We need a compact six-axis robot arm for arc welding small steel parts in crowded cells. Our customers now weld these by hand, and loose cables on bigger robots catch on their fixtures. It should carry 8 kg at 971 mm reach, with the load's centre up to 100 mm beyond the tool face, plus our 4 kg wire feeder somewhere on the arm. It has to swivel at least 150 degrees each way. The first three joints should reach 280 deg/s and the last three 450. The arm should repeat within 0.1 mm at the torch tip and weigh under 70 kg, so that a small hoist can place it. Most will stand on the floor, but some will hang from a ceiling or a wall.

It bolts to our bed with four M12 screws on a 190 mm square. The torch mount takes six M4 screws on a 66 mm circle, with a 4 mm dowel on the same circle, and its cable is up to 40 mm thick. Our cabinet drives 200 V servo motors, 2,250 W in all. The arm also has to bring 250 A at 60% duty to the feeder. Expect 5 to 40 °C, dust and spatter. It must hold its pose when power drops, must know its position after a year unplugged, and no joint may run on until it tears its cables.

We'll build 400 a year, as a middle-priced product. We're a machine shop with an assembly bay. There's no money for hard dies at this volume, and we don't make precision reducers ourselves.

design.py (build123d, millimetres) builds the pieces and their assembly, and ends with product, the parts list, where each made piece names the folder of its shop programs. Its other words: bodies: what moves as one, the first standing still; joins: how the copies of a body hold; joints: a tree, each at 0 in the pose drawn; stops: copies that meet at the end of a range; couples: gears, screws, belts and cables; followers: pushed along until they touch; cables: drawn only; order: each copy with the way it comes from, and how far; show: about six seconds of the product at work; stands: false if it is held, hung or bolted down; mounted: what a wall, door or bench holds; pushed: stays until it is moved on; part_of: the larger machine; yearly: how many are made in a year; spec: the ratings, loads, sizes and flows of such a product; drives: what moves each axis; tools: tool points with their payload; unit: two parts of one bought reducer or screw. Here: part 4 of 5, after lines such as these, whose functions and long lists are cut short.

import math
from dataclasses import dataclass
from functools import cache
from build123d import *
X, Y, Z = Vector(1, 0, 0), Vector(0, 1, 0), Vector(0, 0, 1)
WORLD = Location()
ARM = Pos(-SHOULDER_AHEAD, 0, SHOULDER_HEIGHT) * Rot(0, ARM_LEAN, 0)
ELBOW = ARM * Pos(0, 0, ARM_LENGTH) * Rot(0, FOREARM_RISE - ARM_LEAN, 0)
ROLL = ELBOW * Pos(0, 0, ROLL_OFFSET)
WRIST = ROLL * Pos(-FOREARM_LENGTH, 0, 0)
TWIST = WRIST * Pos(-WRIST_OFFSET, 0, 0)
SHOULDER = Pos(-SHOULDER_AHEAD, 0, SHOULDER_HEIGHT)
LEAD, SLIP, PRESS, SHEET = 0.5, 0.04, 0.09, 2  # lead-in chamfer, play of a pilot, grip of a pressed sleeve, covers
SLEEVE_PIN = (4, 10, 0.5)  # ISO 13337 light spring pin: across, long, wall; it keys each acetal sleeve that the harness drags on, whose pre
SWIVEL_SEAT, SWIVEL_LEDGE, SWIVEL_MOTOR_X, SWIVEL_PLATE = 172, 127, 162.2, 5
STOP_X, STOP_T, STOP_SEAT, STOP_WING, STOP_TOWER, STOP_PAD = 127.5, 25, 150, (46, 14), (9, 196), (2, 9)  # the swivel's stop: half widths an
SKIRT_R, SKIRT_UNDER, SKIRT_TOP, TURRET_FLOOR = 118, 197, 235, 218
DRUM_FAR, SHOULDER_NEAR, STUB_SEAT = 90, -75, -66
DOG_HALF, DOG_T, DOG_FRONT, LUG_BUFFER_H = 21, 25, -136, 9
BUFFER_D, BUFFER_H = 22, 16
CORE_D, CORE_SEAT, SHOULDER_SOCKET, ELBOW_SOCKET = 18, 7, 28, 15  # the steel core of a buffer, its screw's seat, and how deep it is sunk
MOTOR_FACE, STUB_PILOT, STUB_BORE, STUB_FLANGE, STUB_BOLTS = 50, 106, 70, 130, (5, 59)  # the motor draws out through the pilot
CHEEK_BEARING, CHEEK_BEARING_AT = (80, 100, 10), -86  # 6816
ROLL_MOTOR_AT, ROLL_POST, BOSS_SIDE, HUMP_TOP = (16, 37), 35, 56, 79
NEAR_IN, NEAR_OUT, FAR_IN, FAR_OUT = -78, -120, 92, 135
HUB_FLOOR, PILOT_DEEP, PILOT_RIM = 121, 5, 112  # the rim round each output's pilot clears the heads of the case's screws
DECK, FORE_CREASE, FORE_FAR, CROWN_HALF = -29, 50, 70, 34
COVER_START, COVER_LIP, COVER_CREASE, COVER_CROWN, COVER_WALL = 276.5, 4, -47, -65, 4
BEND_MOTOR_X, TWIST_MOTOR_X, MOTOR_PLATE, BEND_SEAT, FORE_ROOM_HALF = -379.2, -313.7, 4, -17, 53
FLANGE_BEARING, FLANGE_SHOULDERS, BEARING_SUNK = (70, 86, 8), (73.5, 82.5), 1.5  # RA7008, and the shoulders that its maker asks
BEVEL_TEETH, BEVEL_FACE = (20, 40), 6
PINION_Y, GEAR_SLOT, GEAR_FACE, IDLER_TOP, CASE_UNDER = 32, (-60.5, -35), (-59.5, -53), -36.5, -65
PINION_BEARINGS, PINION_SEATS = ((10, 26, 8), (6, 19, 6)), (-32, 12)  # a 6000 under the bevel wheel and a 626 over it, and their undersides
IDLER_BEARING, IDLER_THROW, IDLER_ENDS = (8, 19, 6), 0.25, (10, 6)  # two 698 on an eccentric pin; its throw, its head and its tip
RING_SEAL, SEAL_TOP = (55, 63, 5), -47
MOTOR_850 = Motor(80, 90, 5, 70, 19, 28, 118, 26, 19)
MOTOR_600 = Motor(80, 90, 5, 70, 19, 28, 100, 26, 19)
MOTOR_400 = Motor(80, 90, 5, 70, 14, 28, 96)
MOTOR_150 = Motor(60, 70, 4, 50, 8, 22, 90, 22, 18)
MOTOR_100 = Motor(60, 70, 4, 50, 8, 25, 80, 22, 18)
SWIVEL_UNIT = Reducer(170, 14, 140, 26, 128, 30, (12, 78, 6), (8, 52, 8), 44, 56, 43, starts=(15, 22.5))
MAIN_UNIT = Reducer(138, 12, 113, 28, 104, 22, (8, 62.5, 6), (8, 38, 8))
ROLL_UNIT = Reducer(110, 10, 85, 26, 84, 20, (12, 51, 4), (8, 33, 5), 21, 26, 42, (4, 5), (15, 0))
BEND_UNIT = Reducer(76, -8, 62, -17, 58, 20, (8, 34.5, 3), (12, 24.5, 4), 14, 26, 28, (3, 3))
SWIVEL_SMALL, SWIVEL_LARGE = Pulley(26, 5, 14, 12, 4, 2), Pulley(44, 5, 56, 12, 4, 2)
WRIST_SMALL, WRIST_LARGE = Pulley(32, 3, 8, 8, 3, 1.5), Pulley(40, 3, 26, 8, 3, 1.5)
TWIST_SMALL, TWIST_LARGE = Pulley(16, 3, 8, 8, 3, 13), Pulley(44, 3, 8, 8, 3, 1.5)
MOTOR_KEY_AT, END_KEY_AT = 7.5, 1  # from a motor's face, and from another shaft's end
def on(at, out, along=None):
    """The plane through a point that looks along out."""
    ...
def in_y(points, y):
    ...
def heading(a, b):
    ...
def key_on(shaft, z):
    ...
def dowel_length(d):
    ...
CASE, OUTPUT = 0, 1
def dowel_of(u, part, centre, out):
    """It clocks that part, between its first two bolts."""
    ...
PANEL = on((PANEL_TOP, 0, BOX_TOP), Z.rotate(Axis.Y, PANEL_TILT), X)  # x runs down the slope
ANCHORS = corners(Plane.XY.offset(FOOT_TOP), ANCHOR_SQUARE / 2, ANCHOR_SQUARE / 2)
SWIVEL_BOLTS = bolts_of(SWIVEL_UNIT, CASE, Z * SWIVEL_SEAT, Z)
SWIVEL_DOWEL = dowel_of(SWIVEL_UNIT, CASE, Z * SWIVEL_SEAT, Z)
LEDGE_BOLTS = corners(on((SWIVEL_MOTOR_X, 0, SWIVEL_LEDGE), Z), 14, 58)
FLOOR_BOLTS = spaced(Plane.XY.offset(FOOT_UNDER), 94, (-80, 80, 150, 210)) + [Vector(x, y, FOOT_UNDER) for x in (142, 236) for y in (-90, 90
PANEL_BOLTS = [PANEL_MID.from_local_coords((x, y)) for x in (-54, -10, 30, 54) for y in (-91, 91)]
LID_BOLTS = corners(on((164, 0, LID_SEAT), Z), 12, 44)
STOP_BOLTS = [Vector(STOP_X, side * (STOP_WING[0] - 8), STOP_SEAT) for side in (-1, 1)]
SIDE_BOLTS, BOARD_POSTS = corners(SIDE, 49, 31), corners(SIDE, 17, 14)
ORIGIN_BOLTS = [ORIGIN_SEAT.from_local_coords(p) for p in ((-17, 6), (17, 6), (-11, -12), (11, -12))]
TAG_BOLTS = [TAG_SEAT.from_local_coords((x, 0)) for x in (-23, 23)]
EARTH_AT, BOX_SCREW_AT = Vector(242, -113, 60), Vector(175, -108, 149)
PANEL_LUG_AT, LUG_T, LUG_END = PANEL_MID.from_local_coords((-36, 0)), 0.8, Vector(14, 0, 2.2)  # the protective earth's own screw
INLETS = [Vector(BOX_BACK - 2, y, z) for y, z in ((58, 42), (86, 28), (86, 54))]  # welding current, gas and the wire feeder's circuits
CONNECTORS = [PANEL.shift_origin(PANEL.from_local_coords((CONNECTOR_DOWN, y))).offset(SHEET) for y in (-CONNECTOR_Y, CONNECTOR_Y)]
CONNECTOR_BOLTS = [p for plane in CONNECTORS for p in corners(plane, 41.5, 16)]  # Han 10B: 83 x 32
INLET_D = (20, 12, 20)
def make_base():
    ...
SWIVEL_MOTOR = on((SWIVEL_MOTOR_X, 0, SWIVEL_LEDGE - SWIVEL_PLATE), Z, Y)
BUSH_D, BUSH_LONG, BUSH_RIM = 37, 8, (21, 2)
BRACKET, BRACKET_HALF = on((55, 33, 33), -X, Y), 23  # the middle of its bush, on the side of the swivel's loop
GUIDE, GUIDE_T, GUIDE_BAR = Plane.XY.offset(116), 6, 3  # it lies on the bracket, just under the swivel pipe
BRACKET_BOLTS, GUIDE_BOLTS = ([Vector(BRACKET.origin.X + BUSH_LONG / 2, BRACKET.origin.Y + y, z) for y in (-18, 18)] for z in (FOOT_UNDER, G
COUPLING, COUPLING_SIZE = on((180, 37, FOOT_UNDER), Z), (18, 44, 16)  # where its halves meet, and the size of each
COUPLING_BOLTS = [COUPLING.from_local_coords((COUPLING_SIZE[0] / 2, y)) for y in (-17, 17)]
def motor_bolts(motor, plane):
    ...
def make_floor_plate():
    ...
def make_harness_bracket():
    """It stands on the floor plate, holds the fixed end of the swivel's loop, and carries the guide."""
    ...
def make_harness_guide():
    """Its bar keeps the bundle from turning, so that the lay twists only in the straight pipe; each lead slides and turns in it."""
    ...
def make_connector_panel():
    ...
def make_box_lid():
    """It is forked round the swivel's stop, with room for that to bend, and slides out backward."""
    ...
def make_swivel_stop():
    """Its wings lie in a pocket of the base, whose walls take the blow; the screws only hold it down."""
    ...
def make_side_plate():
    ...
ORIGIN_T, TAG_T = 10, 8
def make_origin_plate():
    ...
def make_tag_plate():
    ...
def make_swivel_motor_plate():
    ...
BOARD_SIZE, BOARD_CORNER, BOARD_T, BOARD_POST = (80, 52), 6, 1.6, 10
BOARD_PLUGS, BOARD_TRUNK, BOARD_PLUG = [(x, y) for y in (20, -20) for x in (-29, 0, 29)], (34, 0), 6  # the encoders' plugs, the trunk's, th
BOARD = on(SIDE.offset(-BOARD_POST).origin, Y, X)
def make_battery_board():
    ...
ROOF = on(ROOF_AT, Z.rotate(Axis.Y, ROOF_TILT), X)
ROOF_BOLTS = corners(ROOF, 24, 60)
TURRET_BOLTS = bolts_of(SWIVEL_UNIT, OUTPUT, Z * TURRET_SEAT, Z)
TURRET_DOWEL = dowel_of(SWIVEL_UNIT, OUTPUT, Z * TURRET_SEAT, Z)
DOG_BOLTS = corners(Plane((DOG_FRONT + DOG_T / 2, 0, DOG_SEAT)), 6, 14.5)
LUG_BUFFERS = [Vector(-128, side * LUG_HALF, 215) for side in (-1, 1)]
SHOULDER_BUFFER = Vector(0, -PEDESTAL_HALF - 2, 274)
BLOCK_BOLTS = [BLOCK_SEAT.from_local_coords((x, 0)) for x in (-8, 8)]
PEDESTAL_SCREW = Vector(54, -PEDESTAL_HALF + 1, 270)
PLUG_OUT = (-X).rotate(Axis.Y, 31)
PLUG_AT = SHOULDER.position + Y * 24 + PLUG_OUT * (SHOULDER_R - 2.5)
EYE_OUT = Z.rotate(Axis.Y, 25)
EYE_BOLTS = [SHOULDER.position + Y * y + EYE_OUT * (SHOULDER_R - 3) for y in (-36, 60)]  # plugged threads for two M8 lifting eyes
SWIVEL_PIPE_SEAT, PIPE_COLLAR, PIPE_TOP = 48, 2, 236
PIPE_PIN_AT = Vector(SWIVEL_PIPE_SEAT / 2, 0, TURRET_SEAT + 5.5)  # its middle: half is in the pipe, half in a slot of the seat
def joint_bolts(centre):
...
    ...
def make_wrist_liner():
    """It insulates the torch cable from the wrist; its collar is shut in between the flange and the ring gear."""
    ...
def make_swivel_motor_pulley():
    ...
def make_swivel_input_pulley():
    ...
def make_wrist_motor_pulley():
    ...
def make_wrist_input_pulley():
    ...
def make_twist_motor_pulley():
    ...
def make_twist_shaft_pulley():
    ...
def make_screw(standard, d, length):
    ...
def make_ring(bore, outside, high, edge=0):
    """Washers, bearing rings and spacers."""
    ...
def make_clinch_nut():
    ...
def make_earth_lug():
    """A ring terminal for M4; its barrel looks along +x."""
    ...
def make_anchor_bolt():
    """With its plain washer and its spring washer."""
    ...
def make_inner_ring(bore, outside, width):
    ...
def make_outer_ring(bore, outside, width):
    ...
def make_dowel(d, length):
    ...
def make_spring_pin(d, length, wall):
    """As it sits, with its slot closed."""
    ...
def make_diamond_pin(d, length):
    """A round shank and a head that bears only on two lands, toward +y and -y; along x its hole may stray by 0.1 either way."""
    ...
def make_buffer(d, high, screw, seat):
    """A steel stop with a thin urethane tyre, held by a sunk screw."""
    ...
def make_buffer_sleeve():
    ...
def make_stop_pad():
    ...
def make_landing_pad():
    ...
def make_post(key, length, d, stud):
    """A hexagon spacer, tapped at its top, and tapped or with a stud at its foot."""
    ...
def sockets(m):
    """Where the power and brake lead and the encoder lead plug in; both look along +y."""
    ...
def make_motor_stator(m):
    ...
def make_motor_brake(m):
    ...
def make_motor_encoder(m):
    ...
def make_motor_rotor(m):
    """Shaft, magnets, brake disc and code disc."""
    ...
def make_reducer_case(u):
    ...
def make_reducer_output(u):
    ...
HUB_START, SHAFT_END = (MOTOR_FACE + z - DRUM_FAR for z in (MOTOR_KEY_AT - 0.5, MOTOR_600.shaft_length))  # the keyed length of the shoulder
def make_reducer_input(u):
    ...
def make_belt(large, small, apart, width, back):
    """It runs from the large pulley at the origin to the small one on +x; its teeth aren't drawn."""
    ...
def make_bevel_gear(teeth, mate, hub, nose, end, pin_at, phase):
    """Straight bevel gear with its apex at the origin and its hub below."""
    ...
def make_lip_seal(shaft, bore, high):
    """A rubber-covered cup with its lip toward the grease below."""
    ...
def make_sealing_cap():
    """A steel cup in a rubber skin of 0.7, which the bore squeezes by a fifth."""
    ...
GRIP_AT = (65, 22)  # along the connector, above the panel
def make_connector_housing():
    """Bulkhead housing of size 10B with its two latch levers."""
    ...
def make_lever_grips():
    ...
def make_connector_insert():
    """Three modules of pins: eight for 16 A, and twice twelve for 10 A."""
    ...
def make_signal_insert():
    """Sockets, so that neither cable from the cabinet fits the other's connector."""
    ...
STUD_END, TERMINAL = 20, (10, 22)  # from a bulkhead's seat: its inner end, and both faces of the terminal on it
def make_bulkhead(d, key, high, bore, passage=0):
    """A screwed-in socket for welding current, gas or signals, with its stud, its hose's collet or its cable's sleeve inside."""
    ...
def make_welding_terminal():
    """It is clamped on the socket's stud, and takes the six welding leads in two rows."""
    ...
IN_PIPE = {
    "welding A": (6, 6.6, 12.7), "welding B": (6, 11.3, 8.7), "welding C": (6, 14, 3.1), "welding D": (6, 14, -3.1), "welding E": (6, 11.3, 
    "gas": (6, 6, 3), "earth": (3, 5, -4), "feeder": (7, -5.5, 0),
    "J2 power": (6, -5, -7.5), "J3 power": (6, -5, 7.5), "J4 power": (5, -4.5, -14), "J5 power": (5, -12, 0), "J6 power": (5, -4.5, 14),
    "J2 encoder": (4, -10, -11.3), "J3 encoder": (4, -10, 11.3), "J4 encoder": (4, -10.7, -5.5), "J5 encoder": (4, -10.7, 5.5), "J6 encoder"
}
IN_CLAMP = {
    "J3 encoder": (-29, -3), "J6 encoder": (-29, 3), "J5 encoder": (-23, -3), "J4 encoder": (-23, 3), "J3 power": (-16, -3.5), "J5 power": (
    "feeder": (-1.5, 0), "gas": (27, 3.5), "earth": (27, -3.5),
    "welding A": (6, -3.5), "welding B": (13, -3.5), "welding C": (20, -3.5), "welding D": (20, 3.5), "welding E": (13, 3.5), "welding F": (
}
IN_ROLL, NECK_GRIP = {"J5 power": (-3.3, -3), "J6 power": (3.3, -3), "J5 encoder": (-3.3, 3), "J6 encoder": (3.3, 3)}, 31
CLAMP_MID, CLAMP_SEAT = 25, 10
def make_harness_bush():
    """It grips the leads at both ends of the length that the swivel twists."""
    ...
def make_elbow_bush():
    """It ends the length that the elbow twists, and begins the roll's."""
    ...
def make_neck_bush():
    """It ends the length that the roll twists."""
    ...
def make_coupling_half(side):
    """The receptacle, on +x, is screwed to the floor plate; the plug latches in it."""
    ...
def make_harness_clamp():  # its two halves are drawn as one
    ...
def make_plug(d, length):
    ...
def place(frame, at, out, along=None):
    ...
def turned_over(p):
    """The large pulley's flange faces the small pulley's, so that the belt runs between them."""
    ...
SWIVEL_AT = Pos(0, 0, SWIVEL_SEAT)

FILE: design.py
SWIVEL_PULLEYS = [Pos(SWIVEL_MOTOR.offset(SWIVEL_PLATE + 2).origin), SWIVEL_AT * Pos(0, 0, -SWIVEL_UNIT.input) * turned_over(SWIVEL_LARGE)]
MAIN_AT = [place(frame, Y * DRUM_FAR, Y) for frame in (SHOULDER, ELBOW)]
MAIN_OUTPUTS = [place(ARM, c + Y * DRUM_FAR, Y) for c in ARM_ENDS]
MAIN_MOTORS = [place(frame, Y * MOTOR_FACE, Y, way) for frame, way in ((SHOULDER, X), (ELBOW, -Z))]
MAIN_INPUTS = [m * Pos(0, 0, DRUM_FAR - MOTOR_FACE) for m in MAIN_MOTORS]
STUBS = [place(frame, Y * STUB_SEAT, -Y) for frame in (SHOULDER, ELBOW)]
SLEEVE_PINS = [place(WORLD, PIPE_PIN_AT - X * SLEEVE_PIN[1] / 2, X), *[place(at, LINER_PIN_AT - X * LINER_PIN_DEEP, X) for at in STUBS]]
ROLL_AT = ROLL * ROLL_SEAT.location
ROLL_PULLEYS = [ROLL * ROLL_MOTOR.offset(MOTOR_PLATE + 3).location, ROLL_AT * Pos(0, 0, -ROLL_UNIT.input) * turned_over(WRIST_LARGE)]
BEND_AT = place(ROLL, BEND_CENTRE + Y * BEND_SEAT, Y)
BEND_PULLEYS = [place(ROLL, (BEND_MOTOR_X, WRIST_BELT_AT, 0), -Y, -Z), place(ROLL, BEND_CENTRE + Y * WRIST_BELT_AT, -Y) * turned_over(WRIST_LARGE)]
TWIST_PULLEYS = [place(ROLL, (TWIST_MOTOR_X, WRIST_BELT_AT, 0), -Y, -Z), place(WRIST, Y * TWIST_BELT_AT, -Y, -Z) * turned_over(TWIST_LARGE)]
PULLEYS = dict(zip(("Swivel", "Roll", "Bend", "Twist"), zip((SWIVEL_PULLEYS, ROLL_PULLEYS, BEND_PULLEYS, TWIST_PULLEYS),
                   ((SWIVEL_SMALL, SWIVEL_LARGE), (WRIST_SMALL, WRIST_LARGE), (WRIST_SMALL, WRIST_LARGE), (TWIST_SMALL, TWIST_LARGE)))))
MOTORS = {
    "Swivel": (MOTOR_400, Pos(SWIVEL_MOTOR.origin)), "Shoulder": (MOTOR_850, MAIN_MOTORS[0]), "Elbow": (MOTOR_600, MAIN_MOTORS[1]),
    "Roll": (MOTOR_150, ROLL * ROLL_MOTOR.location), "Bend": (MOTOR_150, ROLL * WRIST_MOTORS[0].location), "Twist": (MOTOR_100, ROLL * WRIST_MOTORS[1].location),
}

FLANGE_AT = TWIST * Rot(0, 0, RING_TURN)
PINION_PLACE = WRIST * Pos(PINION_AT) * Rot(0, 0, PINION_TURN)
BEVEL_PLACE = place(WRIST, PINION_AT, Y, -Z)
BEVEL_HUBS = ((7, 5.2, BEND_FACE - PINION_Y, BEVEL_PINS[0]), (8, 6.5, WHEEL_END, BEVEL_PINS[1]))  # radius, radius on the bearing, end, cross pin
SHAFT_BEARINGS = [place(WRIST, Y * y, Y) for y in (BEND_SEAT - BEND_UNIT.input, BEND_FACE - 5)]
BUFFER_SEAT = 9
LOOP_START = on(BRACKET.origin, BRACKET.z_dir, -Z)  # the welding leads lie lowest in the bracket's bush, and so on the outside of the loop
BUFFERS = [place(WORLD, SHOULDER_BUFFER, -Y), *[place(ELBOW, p, -Y) for p in ELBOW_BUFFERS]]
ROLL_DOG_AT = place(ROLL * NECK.location, Z * (DOG_FLOOR - ROLL_DOG_T - 0.1), Z, GAP_WAY.rotate(Axis.Z, LOST_MOTION))
TWIST_SHAFT_AT = place(WRIST, (0, 0, 0), Y, -Z)
SHAFT_KEYS = [  # frame, shaft, where the key begins, body
    (MOTORS["Swivel"][1], MOTOR_400.shaft, MOTOR_KEY_AT, "swivel rotor"), (SWIVEL_AT, SWIVEL_UNIT.input_d, END_KEY_AT - SWIVEL_UNIT.input, "swivel input"),
    *[(MOTORS[axis][1], MOTORS[axis][0].shaft, MOTOR_KEY_AT, f"{axis.lower()} rotor") for axis in ("Roll", "Bend", "Twist")],
    (ROLL_AT, ROLL_UNIT.input_d, END_KEY_AT - ROLL_UNIT.input, "roll input"), (BEND_AT, BEND_UNIT.input_d, END_KEY_AT - BEND_UNIT.input, "bend input"),
    (TWIST_SHAFT_AT, TWIST_LARGE.bore, TWIST_KEY_AT, "twist shaft"),
    *[(MOTORS[axis][1], MOTORS[axis][0].shaft, MOTOR_KEY_AT, f"{axis.lower()} rotor") for axis in ("Shoulder", "Elbow")],
]
EARTH_LUGS = [place(WORLD, PANEL_LUG_AT, -PANEL.z_dir, PANEL.x_dir), place(ARM, ARM_LUG_AT, -Y, -Z)]
BULKHEADS = [(place(WORLD, inlet, X, Z), place(ARM, outlet, OUTLET_OUT, Z)) for inlet, outlet in zip(INLETS, OUTLETS)]


def belt(axis, width, back):
    (small, large), (p, q) = PULLEYS[axis]
    up = Plane(large).z_dir
    way = small.position - large.position
    way -= up * way.dot(up)
    return on(large.position + up * (q.start + q.width - width) / 2, up, way).location * make_belt(q, p, way.length, width, back)


@dataclass
class Screws:
    standard: str
    d: int
    length: int
    body: str
    frame: Location
    out: Vector
    at: list
    grip: float = 0  # from the points up to the heads
    finish: str = "blackened steel"

    @property
    def places(self):
        return [place(self.frame, Vector(p) + self.out * self.grip, self.out) for p in self.at]

    @property
    def way(self):
        return Plane(self.places[0]).z_dir


CAP_SCREW, BUTTON, SET_SCREW = "ISO4762", "ISO7380", "ISO4026"
WHITE, BRIGHT = "#e9eaef paint", "zinc steel"


def motor_screws(axis, length, body):
    motor, at = MOTORS[axis]
    return Screws(CAP_SCREW, motor.screw, length, body, at, -Z, motor_bolts(motor, Plane.XY), motor.flange)


def set_screw(axis, which, length, body):
    places, pulleys = PULLEYS[axis]
    p = pulleys[which]
    return Screws(SET_SCREW, p.screw, length, body, places[which], -X, [Vector(-p.bore / 2, 0, p.screw_at)], length)


# Every screw goes in with medium thread locker.
SCREWS = {
    "Swivel case screw": Screws(CAP_SCREW, 6, 30, "base", WORLD, Z, SWIVEL_BOLTS, SWIVEL_UNIT.flange),
    "Swivel output screw": Screws(CAP_SCREW, 8, 60, "turret", WORLD, -Z, TURRET_BOLTS, SWIVEL_UNIT.output + SWIVEL_UNIT.body - 9),
    "Swivel motor screw": motor_screws("Swivel", 14, "base"),
    "Swivel plate screw": Screws(CAP_SCREW, 6, 16, "base", WORLD, -Z, LEDGE_BOLTS, SWIVEL_PLATE),
    "Floor screw": Screws(BUTTON, 4, 10, "base", WORLD, -Z, FLOOR_BOLTS, 1.5, BRIGHT),
    "Bracket screw": Screws(BUTTON, 4, 10, "base", WORLD, -Z, BRACKET_BOLTS, 1.5, BRIGHT),
    "Guide screw": Screws(BUTTON, 4, 14, "base", WORLD, Z, GUIDE_BOLTS, GUIDE_T, BRIGHT),
    "Coupling screw": Screws(BUTTON, 4, 10, "base", WORLD, -Z, COUPLING_BOLTS, 1.5, BRIGHT),
    "Panel screw": Screws(CAP_SCREW, 4, 10, "base", WORLD, PANEL.z_dir, PANEL_BOLTS, SHEET, BRIGHT),
    "Connector screw": Screws(CAP_SCREW, 4, 8, "base", WORLD, PANEL.z_dir, CONNECTOR_BOLTS, 4, BRIGHT),
    "Box lid screw": Screws(BUTTON, 4, 10, "base", WORLD, Z, LID_BOLTS, SHEET),
    "Swivel stop screw": Screws(CAP_SCREW, 8, 30, "base", WORLD, Z, STOP_BOLTS, STOP_WING[1]),
    "Side plate screw": Screws(CAP_SCREW, 5, 10, "base", WORLD, -Y, SIDE_BOLTS, SHEET, BRIGHT),
    "Board post screw": Screws(BUTTON, 4, 6, "base", WORLD, -Y, BOARD_POSTS, SHEET, BRIGHT),
    "Board screw": Screws(BUTTON, 4, 6, "base", WORLD, Y, BOARD_POSTS, BOARD_POST + BOARD_T, BRIGHT),
    "Origin plate screw": Screws(CAP_SCREW, 5, 18, "base", WORLD, -Y, ORIGIN_BOLTS, ORIGIN_T, WHITE),
    "Tag screw": Screws(CAP_SCREW, 4, 10, "base", WORLD, -Y, TAG_BOLTS, 3),
    "Earth screw": Screws(CAP_SCREW, 6, 12, "base", WORLD, -Y, [EARTH_AT], 1.6, "brass"),
    "Panel lug screw": Screws(CAP_SCREW, 4, 5, "base", WORLD, -PANEL.z_dir, [PANEL_LUG_AT], LUG_T, BRIGHT),
    "Box screw": Screws(CAP_SCREW, 4, 6, "base", WORLD, -Y, [BOX_SCREW_AT], 0, WHITE),
    "Dog screw": Screws(CAP_SCREW, 6, 14, "turret", WORLD, -Z, DOG_BOLTS, DOG_GRIP),
    "Near lug screw": Screws(CAP_SCREW, 6, 16, "turret", WORLD, -Y, LUG_BUFFERS[:1], 4, WHITE),
    "Far lug screw": Screws(CAP_SCREW, 6, 16, "turret", WORLD, Y, LUG_BUFFERS[1:], 4, WHITE),
    "Shoulder buffer screw": Screws(CAP_SCREW, 6, 45, "turret", WORLD, -Y, [SHOULDER_BUFFER], CORE_SEAT, WHITE),
    "Origin block screw": Screws(CAP_SCREW, 5, 14, "turret", WORLD, -Y, BLOCK_BOLTS, BLOCK_T, WHITE),
    "Turret blanking screw": Screws(CAP_SCREW, 5, 6, "turret", WORLD, -Y, [PEDESTAL_SCREW], 0, WHITE),
    "Roof screw": Screws(CAP_SCREW, 4, 8, "turret", WORLD, ROOF.z_dir, ROOF_BOLTS, SHEET, WHITE),
    "Shoulder case screw": Screws(CAP_SCREW, 6, 25, "turret", SHOULDER, Y, joint_bolts(Vector())[0], MAIN_UNIT.flange),
    "Shoulder adapter screw": Screws(CAP_SCREW, 5, 20, "turret", MAIN_MOTORS[0], -Z, ADAPTER_BOLTS),
    "Shoulder motor screw": motor_screws("Shoulder", 14, "turret"),
    "Shoulder stub screw": Screws(CAP_SCREW, 5, 16, "turret", SHOULDER, -Y, joint_bolts(Vector())[1], STUB_T),
    "Shoulder output screw": Screws(CAP_SCREW, 8, 22, "upper arm", ARM, Y, OUTPUT_BOLTS[0]),
    "Elbow output screw": Screws(CAP_SCREW, 8, 22, "upper arm", ARM, Y, OUTPUT_BOLTS[1]),
    "Web screw": Screws(CAP_SCREW, 8, 25, "upper arm", ARM, -Y, in_y(WEB_BOLTS, NEAR_IN), 10),
    "Clamp screw": Screws(CAP_SCREW, 4, 16, "upper arm", ARM, -Y, CLAMP_BOLTS, CLAMP_SEAT + 0.5, BRIGHT),
    "Arm lug screw": Screws(CAP_SCREW, 4, 6, "upper arm", ARM, -Y, [ARM_LUG_AT], LUG_T, BRIGHT),
    "Cheek cover screw": Screws(CAP_SCREW, 4, 10, "upper arm", ARM, -Y, in_y(COVER_SCREWS, NEAR_OUT), NEAR_COVER_T, WHITE),
    "Mounting strip screw": Screws(CAP_SCREW, 4, 8, "upper arm", ARM, -Y, in_y(STRIP_SCREWS, NEAR_OUT), NEAR_COVER_T, WHITE),
    "Hatch screw": Screws(CAP_SCREW, 4, 6, "upper arm", ARM, -Y, in_y(HATCH_SCREWS, NEAR_OUT), NEAR_COVER_T + SHEET, WHITE),
    "Drive cover screw": Screws(BUTTON, 4, 10, "upper arm", ARM, Y, in_y(COVER_SCREWS, FAR_OUT), SHEET, WHITE),
    "Arm buffer screw": Screws(CAP_SCREW, 5, 18, "upper arm", ARM, -Z, [ARM_BUFFER], BUFFER_SEAT),
    "Fold buffer screw": Screws(CAP_SCREW, 6, 20, "upper arm", ARM, Y, [FOLD_BUFFER], BUFFER_SEAT, WHITE),
    "Elbow case screw": Screws(CAP_SCREW, 6, 25, "elbow", ELBOW, Y, joint_bolts(Vector())[0], MAIN_UNIT.flange),
    "Elbow adapter screw": Screws(CAP_SCREW, 5, 20, "elbow", MAIN_MOTORS[1], -Z, ADAPTER_BOLTS),
    "Elbow motor screw": motor_screws("Elbow", 14, "elbow"),
    "Elbow stub screw": Screws(CAP_SCREW, 5, 16, "elbow", ELBOW, -Y, joint_bolts(Vector())[1], STUB_T),
    "Elbow buffer screw": Screws(CAP_SCREW, 6, 30, "elbow", ELBOW, -Y, ELBOW_BUFFERS, CORE_SEAT, WHITE),
    "Tab screw": Screws(BUTTON, 3, 6, "elbow", ELBOW, -Y, TAB_BOLTS, SHEET, WHITE),
    "Elbow lid screw": Screws(BUTTON, 4, 8, "elbow", ELBOW, REAR_OUT, REAR_BOLTS, SHEET, WHITE),
    "Roll stop screw": Screws(CAP_SCREW, 6, 12, "elbow", ELBOW, -X, [STOP_SCREW_AT], 1.6, WHITE),
    "Carrier screw": Screws(CAP_SCREW, 4, 16, "elbow", ELBOW, -X, CARRIER_BOLTS, CARRIER_RIM),
    "Roll case screw": Screws(CAP_SCREW, 4, 20, "elbow", ROLL, -X, ROLL_BOLTS, ROLL_UNIT.flange),
    "Roll plate screw": Screws(CAP_SCREW, 4, 12, "elbow", ROLL, X, ROLL_POSTS, ROLL_POST + MOTOR_PLATE),
    "Roll motor screw": motor_screws("Roll", 12, "elbow"),
    "Neck screw": Screws(CAP_SCREW, 5, 16, "forearm", ROLL * NECK.location, Z, NECK_BOLTS),
    "Collar screw": Screws(CAP_SCREW, 4, 8, "forearm", ROLL, -X, COLLAR_SCREWS, 0, WHITE),
    "Roll origin screw": Screws(CAP_SCREW, 3, 6, "forearm", ROLL, RIM_SCREW_OUT, [RIM_SCREW], 0, WHITE),
    "Forearm screw": Screws(CAP_SCREW, 5, 16, "forearm", ROLL, -X, FLANGE_BOLTS, 0, WHITE),
    "Bend case screw": Screws(CAP_SCREW, 3, 16, "forearm", ROLL, -Y, BEND_BOLTS, -BEND_UNIT.flange),
    "Bend motor screw": motor_screws("Bend", 12, "forearm"),
    "Twist motor screw": motor_screws("Twist", 12, "forearm"),
    "Wrist plate screw": Screws(CAP_SCREW, 4, 12, "forearm", ROLL, -Y, PLATE_BOLTS[0] + PLATE_BOLTS[1], MOTOR_PLATE),
    "Forearm cover screw": Screws(CAP_SCREW, 4, 10, "forearm", ROLL, -Y, in_y(FORE_SCREWS, DECK), COVER_LIP, WHITE),

    "Forearm lid screw": Screws(BUTTON, 4, 10, "forearm", ROLL, Y, CROWN_BOLTS, SHEET, WHITE),
    "Hub screw": Screws(CAP_SCREW, 4, 50, "wrist", WRIST, Y, HUB_BOLTS),
    "Idler set screw": Screws(SET_SCREW, 4, 6, "wrist", WRIST, Y, [IDLER_SCREW_AT - Y * SLIP / 8], 6),
    "Bush set screw": Screws(SET_SCREW, 4, 6, "wrist", WRIST, Y, [BUSH_SCREW_AT - Y * SLIP / 4], 6),
    "Case lid screw": Screws(BUTTON, 3, 8, "wrist", WRIST, Y, CASE_BOLTS, SHEET, WHITE),
    "Wrist cap screw": Screws(CAP_SCREW, 4, 10, "wrist", WRIST, -Y, CAP_BOLTS, SHEET, WHITE),
    "Retainer screw": Screws(CAP_SCREW, 3, 12, "wrist", WRIST, -Z, RETAINER_BOLTS, RETAINER_T, WHITE),
    "Ring gear screw": Screws(CAP_SCREW, 3, 25, "flange", FLANGE_AT, -Z, GEAR_BOLTS),
    "Shoulder shaft screw": Screws(CAP_SCREW, 5, 14, "shoulder rotor", MAIN_INPUTS[0], Z, [Z * SHAFT_END], 5),
    "Elbow shaft screw": Screws(CAP_SCREW, 5, 14, "elbow rotor", MAIN_INPUTS[1], Z, [Z * SHAFT_END], 5),
    "Swivel motor set screw": set_screw("Swivel", 0, 10, "swivel rotor"),
    "Swivel input set screw": set_screw("Swivel", 1, 4, "swivel input"),
    "Roll motor set screw": set_screw("Roll", 0, 8, "roll rotor"),
    "Roll input set screw": set_screw("Roll", 1, 4, "roll input"),
    "Bend motor set screw": set_screw("Bend", 0, 8, "bend rotor"),
    "Bend input set screw": set_screw("Bend", 1, 4, "bend input"),
    "Twist motor set screw": set_screw("Twist", 0, 5, "twist rotor"),
    "Twist shaft set screw": set_screw("Twist", 1, 12, "twist shaft"),
}


def fitted(name):
    s = SCREWS[name]
    return [at * make_screw(s.standard, s.d, s.length) for at in s.places]


@dataclass
class Dowel:
    """It is pressed half into one piece, and stands out of it to clock the next.
    Beside a close pilot or a round dowel, whose axis passes that point, it is a diamond pin: its lands stand square to the line between the two, so that it fixes the angle and nothing else."""
    d: int
    held_by: str
    body: str
    frame: Location
    out: Vector
    at: list
    pilot: Vector = None


DOWELS = {
    "Swivel case dowel": Dowel(SWIVEL_UNIT.dowels[CASE], "Base", "base", WORLD, Z, SWIVEL_DOWEL, Vector()),
    "Swivel output dowel": Dowel(SWIVEL_UNIT.dowels[OUTPUT], "Turret", "turret", WORLD, -Z, TURRET_DOWEL, Vector()),
    "Shoulder case dowel": Dowel(MAIN_UNIT.dowels[CASE], "Turret", "turret", SHOULDER, Y, dowel_of(MAIN_UNIT, CASE, Y * DRUM_FAR, Y), Vector()),
    "Shoulder output dowel": Dowel(MAIN_UNIT.dowels[OUTPUT], "Drive cheek", "upper arm", ARM, -Y, OUTPUT_DOWELS[0], ARM_ENDS[0]),
    "Elbow output dowel": Dowel(MAIN_UNIT.dowels[OUTPUT], "Drive cheek", "upper arm", ARM, -Y, OUTPUT_DOWELS[1], ARM_ENDS[1]),
    "Web diamond pin": Dowel(6, "Drive cheek", "upper arm", ARM, -Y, in_y([WEB_PIN], NEAR_IN), *in_y([WEB_DOWEL], NEAR_IN)),
    "Elbow case dowel": Dowel(MAIN_UNIT.dowels[CASE], "Elbow housing", "elbow", ELBOW, Y, dowel_of(MAIN_UNIT, CASE, Y * DRUM_FAR, Y), Vector()),
    "Carrier dowel": Dowel(4, "Elbow housing", "elbow", ELBOW, -X, CARRIER_DOWEL),
    "Roll case dowel": Dowel(ROLL_UNIT.dowels[CASE], "Roll carrier", "elbow", ROLL, -X, ROLL_DOWEL, Vector()),
    "Neck dowel": Dowel(ROLL_UNIT.dowels[OUTPUT], "Neck", "forearm", ROLL * NECK.location, -Z, NECK_DOWEL, Vector()),
    "Forearm dowel": Dowel(4, "Neck", "forearm", ROLL, -X, FLANGE_DOWEL),
    "Bend case dowel": Dowel(BEND_UNIT.dowels[CASE], "Forearm", "forearm", ROLL, -Y, BEND_DOWEL, BEND_CENTRE),
    "Hub dowel": Dowel(BEND_UNIT.dowels[OUTPUT], "Wrist housing", "wrist", WRIST, -Y, HUB_DOWEL, Vector()),
    "Retainer dowel": Dowel(3, "Wrist housing", "wrist", WRIST, -Z, RETAINER_DOWEL, RING_CENTRE),
    "Ring gear dowel": Dowel(3, "Tool flange", "flange", FLANGE_AT, Z, GEAR_DOWEL, Vector()),
}


def dowelled(name):
    pin = DOWELS[name]
    length = dowel_length(pin.d)
    foot = pin.at[0] - pin.out * length / 2
    if pin.pilot is None:
        return place(pin.frame, foot, pin.out) * make_dowel(pin.d, length)
    return place(pin.frame, foot, pin.out, foot - pin.pilot) * make_diamond_pin(pin.d, length)


def motors(part, *axes):
    return [MOTORS[axis][1] * part(MOTORS[axis][0]) for axis in axes]


if __name__ == "__main__":
    stub, adapter, board, wrist_plate = make_cheek_stub(), make_motor_adapter(), make_battery_board(), make_wrist_motor_plate()
    small_pulley, large_pulley, elbow_core = make_wrist_motor_pulley(), make_wrist_input_pulley(), make_elbow_buffer_core()
    assembly = Compound(children=[
        WORLD * make_base(),  # Base-1
        WORLD * make_floor_plate(),  # Floor plate-1
        WORLD * make_harness_bracket(),  # Harness bracket-1
        *[at * make_harness_bush() for at in (LOOP_START.location, Pos(0, 0, PIPE_TOP))],  # Harness bush
        WORLD * make_harness_guide(),  # Harness guide-1
        COUPLING.location * make_coupling_half(1),  # Harness receptacle-1
        COUPLING.location * make_coupling_half(-1),  # Harness plug-1
        WORLD * make_connector_panel(),  # Connector panel-1
        *[place(WORLD, p - PANEL.z_dir * SHEET, -PANEL.z_dir) * make_clinch_nut() for p in CONNECTOR_BOLTS],  # Panel nut
        place(WORLD, PANEL_LUG_AT + PANEL.z_dir * SHEET, PANEL.z_dir) * make_clinch_nut(),  # Earth nut-1
        WORLD * make_box_lid(),  # Box lid-1
        WORLD * make_swivel_stop(),  # Swivel stop-1
        *[place(WORLD, out * STOP_TOWER[0] + Vector(STOP_X, 0, STOP_TOWER[1] - STOP_PAD[1] / 2), out) * make_stop_pad() for out in (-Y, Y)],  # Stop pad
        WORLD * make_side_plate(),  # Side plate-1
        WORLD * make_origin_plate(),  # Origin plate-1
        WORLD * make_tag_plate(),  # Tag plate-1
        WORLD * make_swivel_motor_plate(),  # Swivel motor plate-1
        BOARD.location * board,  # Battery board-1
        *[place(WORLD, p, Y) * make_post(7, BOARD_POST, 4, 0) for p in BOARD_POSTS],  # Board post
        *[Pos(p) * make_anchor_bolt() for p in ANCHORS],  # Anchor bolt
        place(WORLD, EARTH_AT, -Y) * make_ring(6.4, 12, 1.6),  # Earth washer-1
        *[at * make_earth_lug() for at in EARTH_LUGS],  # Earth lug
        CONNECTORS[1].location * make_connector_housing(),  # Connector housing-1
        CONNECTORS[1].location * make_connector_insert(),  # Connector insert-1
        *[CONNECTORS[1].location * Rot(0, 0, a) * Pos(GRIP_AT[0], 0, GRIP_AT[1]) * make_lever_grips() for a in (0, 180)],  # Lever grip
        CONNECTORS[0].location * make_connector_housing(),  # Signal housing-1
        CONNECTORS[0].location * make_signal_insert(),  # Signal insert-1
        *[CONNECTORS[0].location * Rot(0, 0, a) * Pos(GRIP_AT[0], 0, GRIP_AT[1]) * make_lever_grips() for a in (0, 180)],  # Signal grip
        *[at * make_bulkhead(INLET_D[0], 24, 11, 13) for at in BULKHEADS[0]],  # Welding socket
        *[at * make_welding_terminal() for at in BULKHEADS[0]],  # Welding terminal
        *[at * make_bulkhead(INLET_D[1], 17, 9, 6, 4) for at in BULKHEADS[1]],  # Gas fitting
        *[at * make_bulkhead(INLET_D[2], 24, 10, 15) for at in BULKHEADS[2]],  # Feeder socket
        *motors(make_motor_stator, "Swivel"),  # Stator 400 W
        *motors(make_motor_brake, "Swivel"),  # Brake 400 W
        *motors(make_motor_encoder, "Swivel"),  # Encoder 400 W
        *motors(make_motor_rotor, "Swivel"),  # Rotor 400 W
        *motors(make_motor_stator, "Shoulder"),  # Stator 850 W
        *motors(make_motor_brake, "Shoulder"),  # Brake 850 W
        *motors(make_motor_encoder, "Shoulder"),  # Encoder 850 W
        *motors(make_motor_rotor, "Shoulder"),  # Rotor 850 W
        *motors(make_motor_stator, "Elbow"),  # Stator 600 W
        *motors(make_motor_brake, "Elbow"),  # Brake 600 W
        *motors(make_motor_encoder, "Elbow"),  # Encoder 600 W
        *motors(make_motor_rotor, "Elbow"),  # Rotor 600 W
        *motors(make_motor_stator, "Roll", "Bend"),  # Stator 150 W
        *motors(make_motor_brake, "Roll", "Bend"),  # Brake 150 W
        *motors(make_motor_encoder, "Roll", "Bend"),  # Encoder 150 W
        *motors(make_motor_rotor, "Roll", "Bend"),  # Rotor 150 W
        *motors(make_motor_stator, "Twist"),  # Stator 100 W
        *motors(make_motor_brake, "Twist"),  # Brake 100 W
        *motors(make_motor_encoder, "Twist"),  # Encoder 100 W
        *motors(make_motor_rotor, "Twist"),  # Rotor 100 W
        SWIVEL_AT * make_reducer_case(SWIVEL_UNIT),  # Swivel reducer case-1
        SWIVEL_AT * make_reducer_output(SWIVEL_UNIT),  # Swivel reducer output-1
        SWIVEL_AT * make_reducer_input(SWIVEL_UNIT),  # Swivel reducer input-1
        SWIVEL_PULLEYS[0] * make_swivel_motor_pulley(),  # Swivel motor pulley-1
        SWIVEL_PULLEYS[1] * make_swivel_input_pulley(),  # Swivel input pulley-1
        belt("Swivel", 9, 1.7),  # Swivel belt-1
        WORLD * make_turret(),  # Turret-1
        place(WORLD, Z * TURRET_FLOOR, -Z) * make_swivel_pipe(),  # Swivel pipe-1
        WORLD * make_roof_lid(),  # Roof lid-1
        WORLD * make_swivel_dog(),  # Swivel dog-1
        WORLD * make_origin_block(),  # Origin block-1
        *[place(WORLD, p, out) * make_buffer(BUFFER_D, LUG_BUFFER_H, 6, 4) for p, out in zip(LUG_BUFFERS, (-Y, Y))],  # Lug buffer
        *[at * make_buffer_sleeve() for at in BUFFERS],  # Buffer
        BUFFERS[0] * make_shoulder_buffer_core(),  # Shoulder buffer core-1
        *[at * elbow_core for at in BUFFERS[1:]],  # Elbow buffer core
        place(WORLD, PLUG_AT, PLUG_OUT) * make_plug(8, 5),  # Vent plug-1
        *[place(WORLD, p, EYE_OUT) * make_plug(8, 8) for p in EYE_BOLTS],  # Eye plug
        MAIN_AT[0] * make_reducer_case(MAIN_UNIT),  # Shoulder reducer case-1
        MAIN_OUTPUTS[0] * make_reducer_output(MAIN_UNIT),  # Shoulder reducer output-1
        MAIN_INPUTS[0] * make_reducer_input(MAIN_UNIT),  # Shoulder reducer input-1
        MAIN_AT[1] * make_reducer_case(MAIN_UNIT),  # Elbow reducer case-1
        MAIN_OUTPUTS[1] * make_reducer_output(MAIN_UNIT),  # Elbow reducer output-1
        MAIN_INPUTS[1] * make_reducer_input(MAIN_UNIT),  # Elbow reducer input-1
        *[at * adapter for at in MAIN_MOTORS],  # Motor adapter
        *[at * stub for at in STUBS],  # Cheek stub
        STUBS[0] * make_shoulder_liner(),  # Shoulder liner-1
        STUBS[1] * make_elbow_liner(),  # Elbow liner-1
        *[at * make_spring_pin(*SLEEVE_PIN) for at in SLEEVE_PINS],  # Sleeve pin
        STUBS[1] * Pos(0, 0, ELBOW_BUSH_AT + BUSH_LONG) * make_elbow_bush(),  # Elbow bush-1
        *[at * Pos(0, 0, STUB_SHOULDER) * make_inner_ring(*CHEEK_BEARING) for at in STUBS],  # Cheek bearing inner ring
        *[at * Pos(0, 0, STUB_SHOULDER) * make_outer_ring(*CHEEK_BEARING) for at in STUBS],  # Cheek bearing outer ring
        ARM * make_drive_cheek(),  # Drive cheek-1
        *[place(ARM, p, LANDING_OUT, Y) * make_landing_pad() for p in LANDINGS],  # Landing pad
        *[place(ARM, c + Y * HUB_FLOOR, Y) * make_plug(12, 8) for c in ARM_ENDS],  # Hub plug
        ARM * make_cable_cheek(),  # Cable cheek-1
        ARM * make_cheek_cover(),  # Cheek cover-1
        *[place(ARM, p, Y) * make_clinch_nut() for p in in_y(HATCH_SCREWS, NEAR_OUT)],  # Hatch nut
        ARM * make_drive_cover(),  # Drive cover-1
        ARM * make_hatch(),  # Hatch-1
        ARM * make_mounting_strip(),  # Mounting strip-1
        place(ARM, *in_y([WEB_DOWEL], NEAR_IN + 10), -Y) * make_dowel(6, 16),  # Web dowel-1
        ARM * CLAMP.location * make_harness_clamp(),  # Harness clamp-1
        place(ARM, ARM_BUFFER, -Z) * make_buffer(18, 14, 5, BUFFER_SEAT),  # Arm buffer-1
        place(ARM, FOLD_BUFFER, Y) * make_buffer(BUFFER_D, BUFFER_H, 6, BUFFER_SEAT),  # Fold buffer-1
        ELBOW * make_elbow_housing(),  # Elbow housing-1
        ELBOW * make_elbow_lid(),  # Elbow lid-1
        ELBOW * make_roll_tab(),  # Roll tab-1
        place(ELBOW, STOP_PIN_AT, -X) * make_roll_stop_pin(),  # Roll stop pin-1
        place(ELBOW, STOP_SCREW_AT, -X) * make_ring(6.4, 12, 1.6),  # Roll stop washer-1
        ROLL * CARRIER.location * make_roll_carrier(),  # Roll carrier-1
        ROLL * make_roll_motor_plate(),  # Roll motor plate-1
        *[place(ROLL, p, X) * make_post(7, ROLL_POST, 4, 8) for p in ROLL_POSTS],  # Roll post
        ROLL_AT * make_reducer_case(ROLL_UNIT),  # Roll reducer case-1
        ROLL_AT * make_reducer_output(ROLL_UNIT),  # Roll reducer output-1
        ROLL_AT * make_reducer_input(ROLL_UNIT),  # Roll wave generator-1
        *[pair[0] * small_pulley for pair in (ROLL_PULLEYS, BEND_PULLEYS)],  # Wrist motor pulley
        *[pair[1] * large_pulley for pair in (ROLL_PULLEYS, BEND_PULLEYS)],  # Wrist input pulley
        belt("Roll", 6, 1.2),  # Roll belt-1
        ROLL * NECK.location * make_neck(),  # Neck-1
        ROLL_DOG_AT * make_roll_dog(),  # Roll dog-1
        place(ROLL, -X * NECK_WALL, X) * make_roll_pipe(),  # Roll pipe-1
        place(ROLL, -X * NECK_BUSH_AT, -X, Y) * make_neck_bush(),  # Neck bush-1
        ROLL * make_forearm(),  # Forearm-1
        ROLL * make_forearm_cover(),  # Forearm cover-1
        ROLL * make_forearm_lid(),  # Forearm lid-1
        *[ROLL * m.location * wrist_plate for m in WRIST_MOTORS],  # Wrist motor plate
        BEND_AT * make_reducer_case(BEND_UNIT),  # Bend reducer case-1
        BEND_AT * make_reducer_output(BEND_UNIT),  # Bend reducer output-1
        BEND_AT * make_reducer_input(BEND_UNIT),  # Bend wave generator-1
        belt("Bend", 6, 1.2),  # Bend belt-1
        TWIST_PULLEYS[0] * make_twist_motor_pulley(),  # Twist motor pulley-1
        TWIST_PULLEYS[1] * make_twist_shaft_pulley(),  # Twist shaft pulley-1
        belt("Twist", 6, 1.2),  # Twist belt-1
        TWIST_SHAFT_AT * make_twist_shaft(),  # Twist shaft-1
        *[at * make_inner_ring(8, 16, 5) for at in SHAFT_BEARINGS],  # Shaft bearing inner ring
        *[at * make_outer_ring(8, 16, 5) for at in SHAFT_BEARINGS],  # Shaft bearing outer ring
        TWIST_SHAFT_AT * Pos(0, 0, TWIST_BELT_AT) * make_ring(*TWIST_SPACER),  # Twist spacer-1
        BEVEL_PLACE * make_bevel_gear(*BEVEL_TEETH, *BEVEL_HUBS[0], 0),  # Bevel pinion-1
        PINION_PLACE * make_bevel_gear(*BEVEL_TEETH[::-1], *BEVEL_HUBS[1], WHEEL_PHASE),  # Bevel wheel-1
        *[place(at, (-GEAR_PIN[1] / 2, 0, z), X) * make_spring_pin(*GEAR_PIN) for at, z in zip((BEVEL_PLACE, PINION_PLACE), BEVEL_PINS)],  # Gear pin
        WRIST * make_wrist_housing(),  # Wrist housing-1
        WRIST * make_wrist_cap(),  # Wrist cap-1
        WRIST * make_gear_case_lid(),  # Gear case lid-1
        PINION_PLACE * Pos(0, 0, BEVEL_CAP_AT) * make_sealing_cap(),  # Sealing cap-1
        PINION_PLACE * make_pinion_shaft(),  # Pinion shaft-1
        PINION_PLACE * Pos(0, 0, PINION_SEATS[0]) * make_inner_ring(*PINION_BEARINGS[0]),  # Pinion bearing inner ring-1
        PINION_PLACE * Pos(0, 0, PINION_SEATS[0]) * make_outer_ring(*PINION_BEARINGS[0]),  # Pinion bearing outer ring-1
        PINION_PLACE * Pos(0, 0, PINION_SEATS[1]) * make_inner_ring(*PINION_BEARINGS[1]),  # Bush bearing inner ring-1
        PINION_PLACE * Pos(0, 0, PINION_SEATS[1]) * make_outer_ring(*PINION_BEARINGS[1]),  # Bush bearing outer ring-1
        PINION_PLACE * Pos(0, 0, PINION_SEATS[0] - SHIM) * make_ring(20, PINION_BEARINGS[0][1] - 0.1, SHIM),  # Bevel shim-1
        PINION_PLACE * Pos(0, 0, PINION_SEATS[1]) * make_pinion_bush(),  # Pinion bush-1
        WRIST * Pos(IDLER_AT) * Rot(0, 0, IDLER_TURN) * make_idler_gear(),  # Idler gear-1
        *[WRIST * Pos(IDLER_AT + Z * z) * make_inner_ring(*IDLER_BEARING) for z in IDLER_SEATS],  # Idler bearing inner ring
        *[WRIST * Pos(IDLER_AT + Z * z) * make_outer_ring(*IDLER_BEARING) for z in IDLER_SEATS],  # Idler bearing outer ring
        WRIST * Pos(IDLER_AT + Z * IDLER_TOP) * make_ring(8.1, 11, GEAR_SLOT[1] - IDLER_TOP),  # Idler spacer-1
        WRIST * Pos(IDLER_AT + Z * (GEAR_FACE[0] + IDLER_BEARING[2])) * make_ring(8.1, 11, IDLER_SEATS[1] - GEAR_FACE[0] - IDLER_BEARING[2]),  # Idler sleeve-1
        place(WRIST, IDLER_PIN_AT, Z, IDLER_AT - IDLER_PIN_AT) * make_idler_pin(),  # Idler pin-1
        TWIST * make_retaining_ring(),  # Retaining ring-1
        TWIST * Pos(0, 0, BEARING_UNDER) * make_inner_ring(*FLANGE_BEARING),  # Flange bearing inner ring-1
        TWIST * Pos(0, 0, BEARING_UNDER) * make_outer_ring(*FLANGE_BEARING),  # Flange bearing outer ring-1
        FLANGE_AT * make_tool_flange(),  # Tool flange-1
        FLANGE_AT * make_ring_gear(),  # Ring gear-1
        FLANGE_AT * make_wrist_liner(),  # Wrist liner-1
        TWIST * Pos(0, 0, SEAL_TOP - RING_SEAL[2]) * make_lip_seal(*RING_SEAL),  # Liner seal-1
        *[at * key_on(d, z) for at, d, z, _ in SHAFT_KEYS[:2]],  # Swivel key
        *[at * key_on(d, z) for at, d, z, _ in SHAFT_KEYS[2:8]],  # Wrist key
        *[at * key_on(d, z) for at, d, z, _ in SHAFT_KEYS[8:]],  # Arm key
        dowelled("Swivel case dowel"),  # Swivel case dowel-1
        dowelled("Swivel output dowel"),  # Swivel output dowel-1
        dowelled("Shoulder case dowel"),  # Shoulder case dowel-1
        dowelled("Shoulder output dowel"),  # Shoulder output dowel-1
        dowelled("Elbow output dowel"),  # Elbow output dowel-1
        dowelled("Web diamond pin"),  # Web diamond pin-1
        dowelled("Elbow case dowel"),  # Elbow case dowel-1
        dowelled("Carrier dowel"),  # Carrier dowel-1
        dowelled("Roll case dowel"),  # Roll case dowel-1
        dowelled("Neck dowel"),  # Neck dowel-1
        dowelled("Forearm dowel"),  # Forearm dowel-1
        dowelled("Bend case dowel"),  # Bend case dowel-1
        dowelled("Hub dowel"),  # Hub dowel-1
        dowelled("Retainer dowel"),  # Retainer dowel-1
        dowelled("Ring gear dowel"),  # Ring gear dowel-1
        *fitted("Swivel case screw"),  # Swivel case screw
        *fitted("Swivel output screw"),  # Swivel output screw
        *fitted("Swivel motor screw"),  # Swivel motor screw
        *fitted("Swivel plate screw"),  # Swivel plate screw
        *fitted("Floor screw"),  # Floor screw
        *fitted("Bracket screw"),  # Bracket screw
        *fitted("Guide screw"),  # Guide screw
        *fitted("Coupling screw"),  # Coupling screw
        *fitted("Panel screw"),  # Panel screw
        *fitted("Connector screw"),  # Connector screw
        *fitted("Box lid screw"),  # Box lid screw
        *fitted("Swivel stop screw"),  # Swivel stop screw
        *fitted("Side plate screw"),  # Side plate screw
        *fitted("Board post screw"),  # Board post screw
        *fitted("Board screw"),  # Board screw
        *fitted("Origin plate screw"),  # Origin plate screw
        *fitted("Tag screw"),  # Tag screw
        *fitted("Earth screw"),  # Earth screw
        *fitted("Panel lug screw"),  # Panel lug screw
        *fitted("Box screw"),  # Box screw
        *fitted("Dog screw"),  # Dog screw
        *fitted("Near lug screw"),  # Near lug screw
        *fitted("Far lug screw"),  # Far lug screw
        *fitted("Shoulder buffer screw"),  # Shoulder buffer screw
        *fitted("Origin block screw"),  # Origin block screw
        *fitted("Turret blanking screw"),  # Turret blanking screw
        *fitted("Roof screw"),  # Roof screw
        *fitted("Shoulder case screw"),  # Shoulder case screw
        *fitted("Shoulder adapter screw"),  # Shoulder adapter screw
        *fitted("Shoulder motor screw"),  # Shoulder motor screw
        *fitted("Shoulder stub screw"),  # Shoulder stub screw

        *fitted("Shoulder output screw"),  # Shoulder output screw
        *fitted("Elbow output screw"),  # Elbow output screw
        *fitted("Web screw"),  # Web screw
        *fitted("Clamp screw"),  # Clamp screw
        *fitted("Arm lug screw"),  # Arm lug screw
        *fitted("Cheek cover screw"),  # Cheek cover screw
        *fitted("Mounting strip screw"),  # Mounting strip screw
        *fitted("Hatch screw"),  # Hatch screw
        *fitted("Drive cover screw"),  # Drive cover screw
        *fitted("Arm buffer screw"),  # Arm buffer screw
        *fitted("Fold buffer screw"),  # Fold buffer screw
        *fitted("Elbow case screw"),  # Elbow case screw
        *fitted("Elbow adapter screw"),  # Elbow adapter screw
        *fitted("Elbow motor screw"),  # Elbow motor screw
        *fitted("Elbow stub screw"),  # Elbow stub screw
        *fitted("Elbow buffer screw"),  # Elbow buffer screw
        *fitted("Tab screw"),  # Tab screw
        *fitted("Elbow lid screw"),  # Elbow lid screw
        *fitted("Roll stop screw"),  # Roll stop screw
        *fitted("Carrier screw"),  # Carrier screw
        *fitted("Roll case screw"),  # Roll case screw
        *fitted("Roll plate screw"),  # Roll plate screw
        *fitted("Roll motor screw"),  # Roll motor screw
        *fitted("Neck screw"),  # Neck screw
        *fitted("Collar screw"),  # Collar screw
        *fitted("Roll origin screw"),  # Roll origin screw
        *fitted("Forearm screw"),  # Forearm screw
        *fitted("Bend case screw"),  # Bend case screw
        *fitted("Bend motor screw"),  # Bend motor screw
        *fitted("Twist motor screw"),  # Twist motor screw
        *fitted("Wrist plate screw"),  # Wrist plate screw
        *fitted("Forearm cover screw"),  # Forearm cover screw
        *fitted("Forearm lid screw"),  # Forearm lid screw
        *fitted("Hub screw"),  # Hub screw
        *fitted("Idler set screw"),  # Idler set screw
        *fitted("Bush set screw"),  # Bush set screw
        *fitted("Case lid screw"),  # Case lid screw
        *fitted("Wrist cap screw"),  # Wrist cap screw
        *fitted("Retainer screw"),  # Retainer screw
        *fitted("Ring gear screw"),  # Ring gear screw
        *fitted("Shoulder shaft screw"),  # Shoulder shaft screw
        *fitted("Elbow shaft screw"),  # Elbow shaft screw
        *fitted("Swivel motor set screw"),  # Swivel motor set screw
        *fitted("Swivel input set screw"),  # Swivel input set screw
        *fitted("Roll motor set screw"),  # Roll motor set screw
        *fitted("Roll input set screw"),  # Roll input set screw
        *fitted("Bend motor set screw"),  # Bend motor set screw
        *fitted("Bend input set screw"),  # Bend input set screw
        *fitted("Twist motor set screw"),  # Twist motor set screw
        *fitted("Twist shaft set screw"),  # Twist shaft set screw
    ])


# ================================================================ cables
def station(body, at, heading):
    return [body, [round(v, 2) for v in at], [round(v, 4) for v in heading.normalized()]]


def bent(corners, d):
    """Points and headings along straight runs that arcs join, of eight diameters' radius where the runs leave room; a corner is (body, point)."""
    points = [p for _, p in corners]
    legs = [b - a for a, b in zip(points, points[1:])]
    halves = [0, *(math.radians(a.get_angle(b)) / 2 for a, b in zip(legs, legs[1:])), 0]
    room = [0.98 * leg.length / max(math.tan(a) + math.tan(b), 0.001) for leg, a, b in zip(legs, halves, halves[1:])]
    ways = [leg.normalized() for leg in legs]
    through = [(corners[0][0], points[0], ways[0])]
    for (body, p), before, after, half, *most in zip(corners[1:], ways, ways[1:], halves[1:], room, room[1:]):
        radius = min(8 * d, *most)
        run = radius * math.tan(half)
        through += [(body, p - before * run, before)] * (half > 0.01)
        through += [(body, p + (after - before).normalized() * radius * (1 / math.cos(half) - 1), before + after)] if half > 0.4 else []
        through += [(body, p + after * run, after)]
    through.append((corners[-1][0], points[-1], ways[-1]))
    return [station(*s) for s in through]


def run(body, frame, *points):
    return [(body, Plane(frame).from_local_coords(Vector(p))) for p in points]


def to_socket(body, axis, kind, straight):
    motor, frame = MOTORS[axis]
    socket = sockets(motor)[kind == "encoder"]
    return run(body, frame, socket + Y * straight, socket)


def to_lug(body, k):
    return run(body, EARTH_LUGS[k], LUG_END + X * 13, LUG_END)


def to_bulkhead(name, end, straight):
    """End 0 is the inlet on the base, end 1 the outlet on the upper arm."""
    k, (across, row) = ("welding", "gas", "feeder").index(name.split()[0]), IN_CLAMP[name]
    level = IN_CLAMP["welding B"][0] - across
    x, y, z = (0, 0, STUD_END) if k else (*((row, level), (level, row))[end], TERMINAL[1])
    return run(("base", "upper arm")[end], BULKHEADS[k][end], (x, y, -z - straight), (x, y, -z))


def sections(spine, start, end_way, count):
    """Planes across a bundle; its lay turns to the left from the x of start to end_way, and runs out straight at both ends."""
    planes = [start]
    for k in range(1, count + 1):
        planes.append(on(spine @ (k / count), spine % (k / count), planes[-1].x_dir))
    lay = heading(Vector(), Vector(end_way.dot(planes[-1].x_dir), end_way.dot(planes[-1].y_dir))) % -360
    shares = [k / count - math.sin(math.tau * k / count) / math.tau for k in range(count + 1)]
    return [on(p.origin, p.z_dir, p.x_dir.rotate(Axis((0, 0, 0), p.z_dir), lay * share)) for p, share in zip(planes, shares)]


def along(body, frame, planes, x, y):
    """One lead of that bundle, between its ends."""
    points = [p for _, p in run(body, frame, *[plane.from_local_coords((x, y)) for plane in planes])]
    return [station(body, p, (after - p).normalized() + (p - before).normalized()) for before, p, after in zip(points, points[1:], points[2:])]


# Leads and hose are rated for 360 degrees of twist a metre, and are laid with their joint at mid-range. From grip to grip the shortest has
#   swivel    170 degrees on 0.48 m, from the bracket's bush round the drum and through guide and pipe to the turret's bush; it draws 10 mm through the guide
#   shoulder  113 degrees on 0.33 m, from there through the liner to the cheek's clamp
#   elbow     113 degrees on 0.32 m, from there to the elbow's bush
#   roll      190 degrees on 0.54 m, from there through the roll pipe and a coil in the neck to the neck's bush
# The loop is a Bezier curve with these poles; the coil passes these points: along the neck, from its axis, and round it.
LOOP = [BRACKET.origin + BRACKET.z_dir * BUSH_RIM[1], (-40, *tuple(BRACKET.origin)[1:]), (-38, 212, 75), (-53, -208, 315), (-252, 71, -115), (61, -227, -14), (75, 26, 59), (0, 0, 53), GUIDE.origin + Z * 4]
COIL = [(NECK_WALL, 0, 0), (176, 16, 600), (191, 26, 568), (205, 32, 516), (207, 33, 464), (208, 30, 404), (212, 27, 334), (218, 30, 252), (220, 33, 200), (221, 32, 148), (221, 28, 92), (226, 27, 30),
        (NECK_BUSH_AT - BUSH_LONG - 2, NECK_GRIP, 0)]
LOOP_SECTIONS = sections(Edge.make_bezier(*LOOP), LOOP_START.offset(BUSH_RIM[1]), X, 40)
COIL_SECTIONS = sections(Edge.make_spline([Vector(-x, r, 0).rotate(Axis.X, a) for x, r, a in COIL], tangents=[-X, -X], scale=False), on(-X * NECK_WALL, -X, Y), Y, 40)
IN_COUPLING = ["J3 power", "J6 power", "earth", "J5 power", "J2 power", "J4 power"]  # in two rows of three


def from_connector(k):
    """Behind the power connector; k counts the motors, and the earth comes last."""
    row, pin = divmod(k, 3)
    return run("base", CONNECTORS[1].location, *[((10, 24, -4)[row], 10 * pin - 10 + 20 * (row == 2), z) for z in (-12, -30)])


def at_coupling(name, *beyond):
    """Points that far past the receptacle's end or, if negative, the plug's."""
    row, pin = divmod(IN_COUPLING.index(name), 3)
    return run("base", COUPLING.location, *[(math.copysign(COUPLING_SIZE[0], x) + x, 7 * pin - 7, 4.5 + 7 * row) for x in beyond])


def from_board(k):
    """It turns toward the box close over the board, clear of the loop."""
    x, y = BOARD_PLUGS[k]
    return run("base", BOARD.location, (x, y, BOARD_T + BOARD_PLUG), (x, y, 21.5)) + run("base", WORLD, (66, -62 - x / 6, BOARD.origin.Z - y / 2 - x / 7))


def to_bracket(k, name, kind):
    """From its plug, past the swivel motor, to its place in the bracket's bush; in the base's throat the bundle turns by a quarter."""
    _, x, y = IN_PIPE[name]
    grip, lane = LOOP_START.offset(-BUSH_LONG - (5 if kind == "encoder" else 12)).from_local_coords((x, y)), on((122, 39, 33), -X, Y).from_local_coords((1.1 * x, 1.1 * y))
    if kind == "encoder":
        way = from_board(k) + run("base", WORLD, (70 + grip.Y / 2, -25, 76 - 5 * k), (76 + grip.Y / 3, grip.Y - 2, grip.Z + 6))
    elif name in IN_COUPLING:
        way = at_coupling(name, -0.001, -12) + run("base", WORLD, lane)
    else:
        way = to_bulkhead(name, 0, 14)[::-1] + run("base", WORLD, lane + Vector(42, 14, 9 + 14 * (kind == "feeder") - 7 * (kind == "gas")), lane)
    return way + run("base", WORLD, grip) + run("base", LOOP_SECTIONS[0].location, (x, y))


def in_cheek(name, z, aside=0):
    across, row = IN_CLAMP[name]
    return run("upper arm", ARM, (CLAMP.origin.X + across + aside, CLAMP.origin.Y - CLAMP_MID - row, z))


def to_clamp(name):
    """Under the shoulder motor, fanned out round its tail, through the liner, and up the cable cheek."""
    across, row = IN_CLAMP[name]
    under, beside = (1.3 * across + 14, 10 - 2.5 * row, -70), (-Z * (54 + row)).rotate(Axis.Y, -0.9 * across) - Y * 42
    mouth = (0.7 * across - 3, -74, across**2 / 110 - 24 - 1.2 * row)
    return run("turret", SHOULDER, under, beside, mouth) + in_cheek(name, 8, -CLAMP.origin.X - 6) + in_cheek(name, CLAMP.origin.Z - 25)
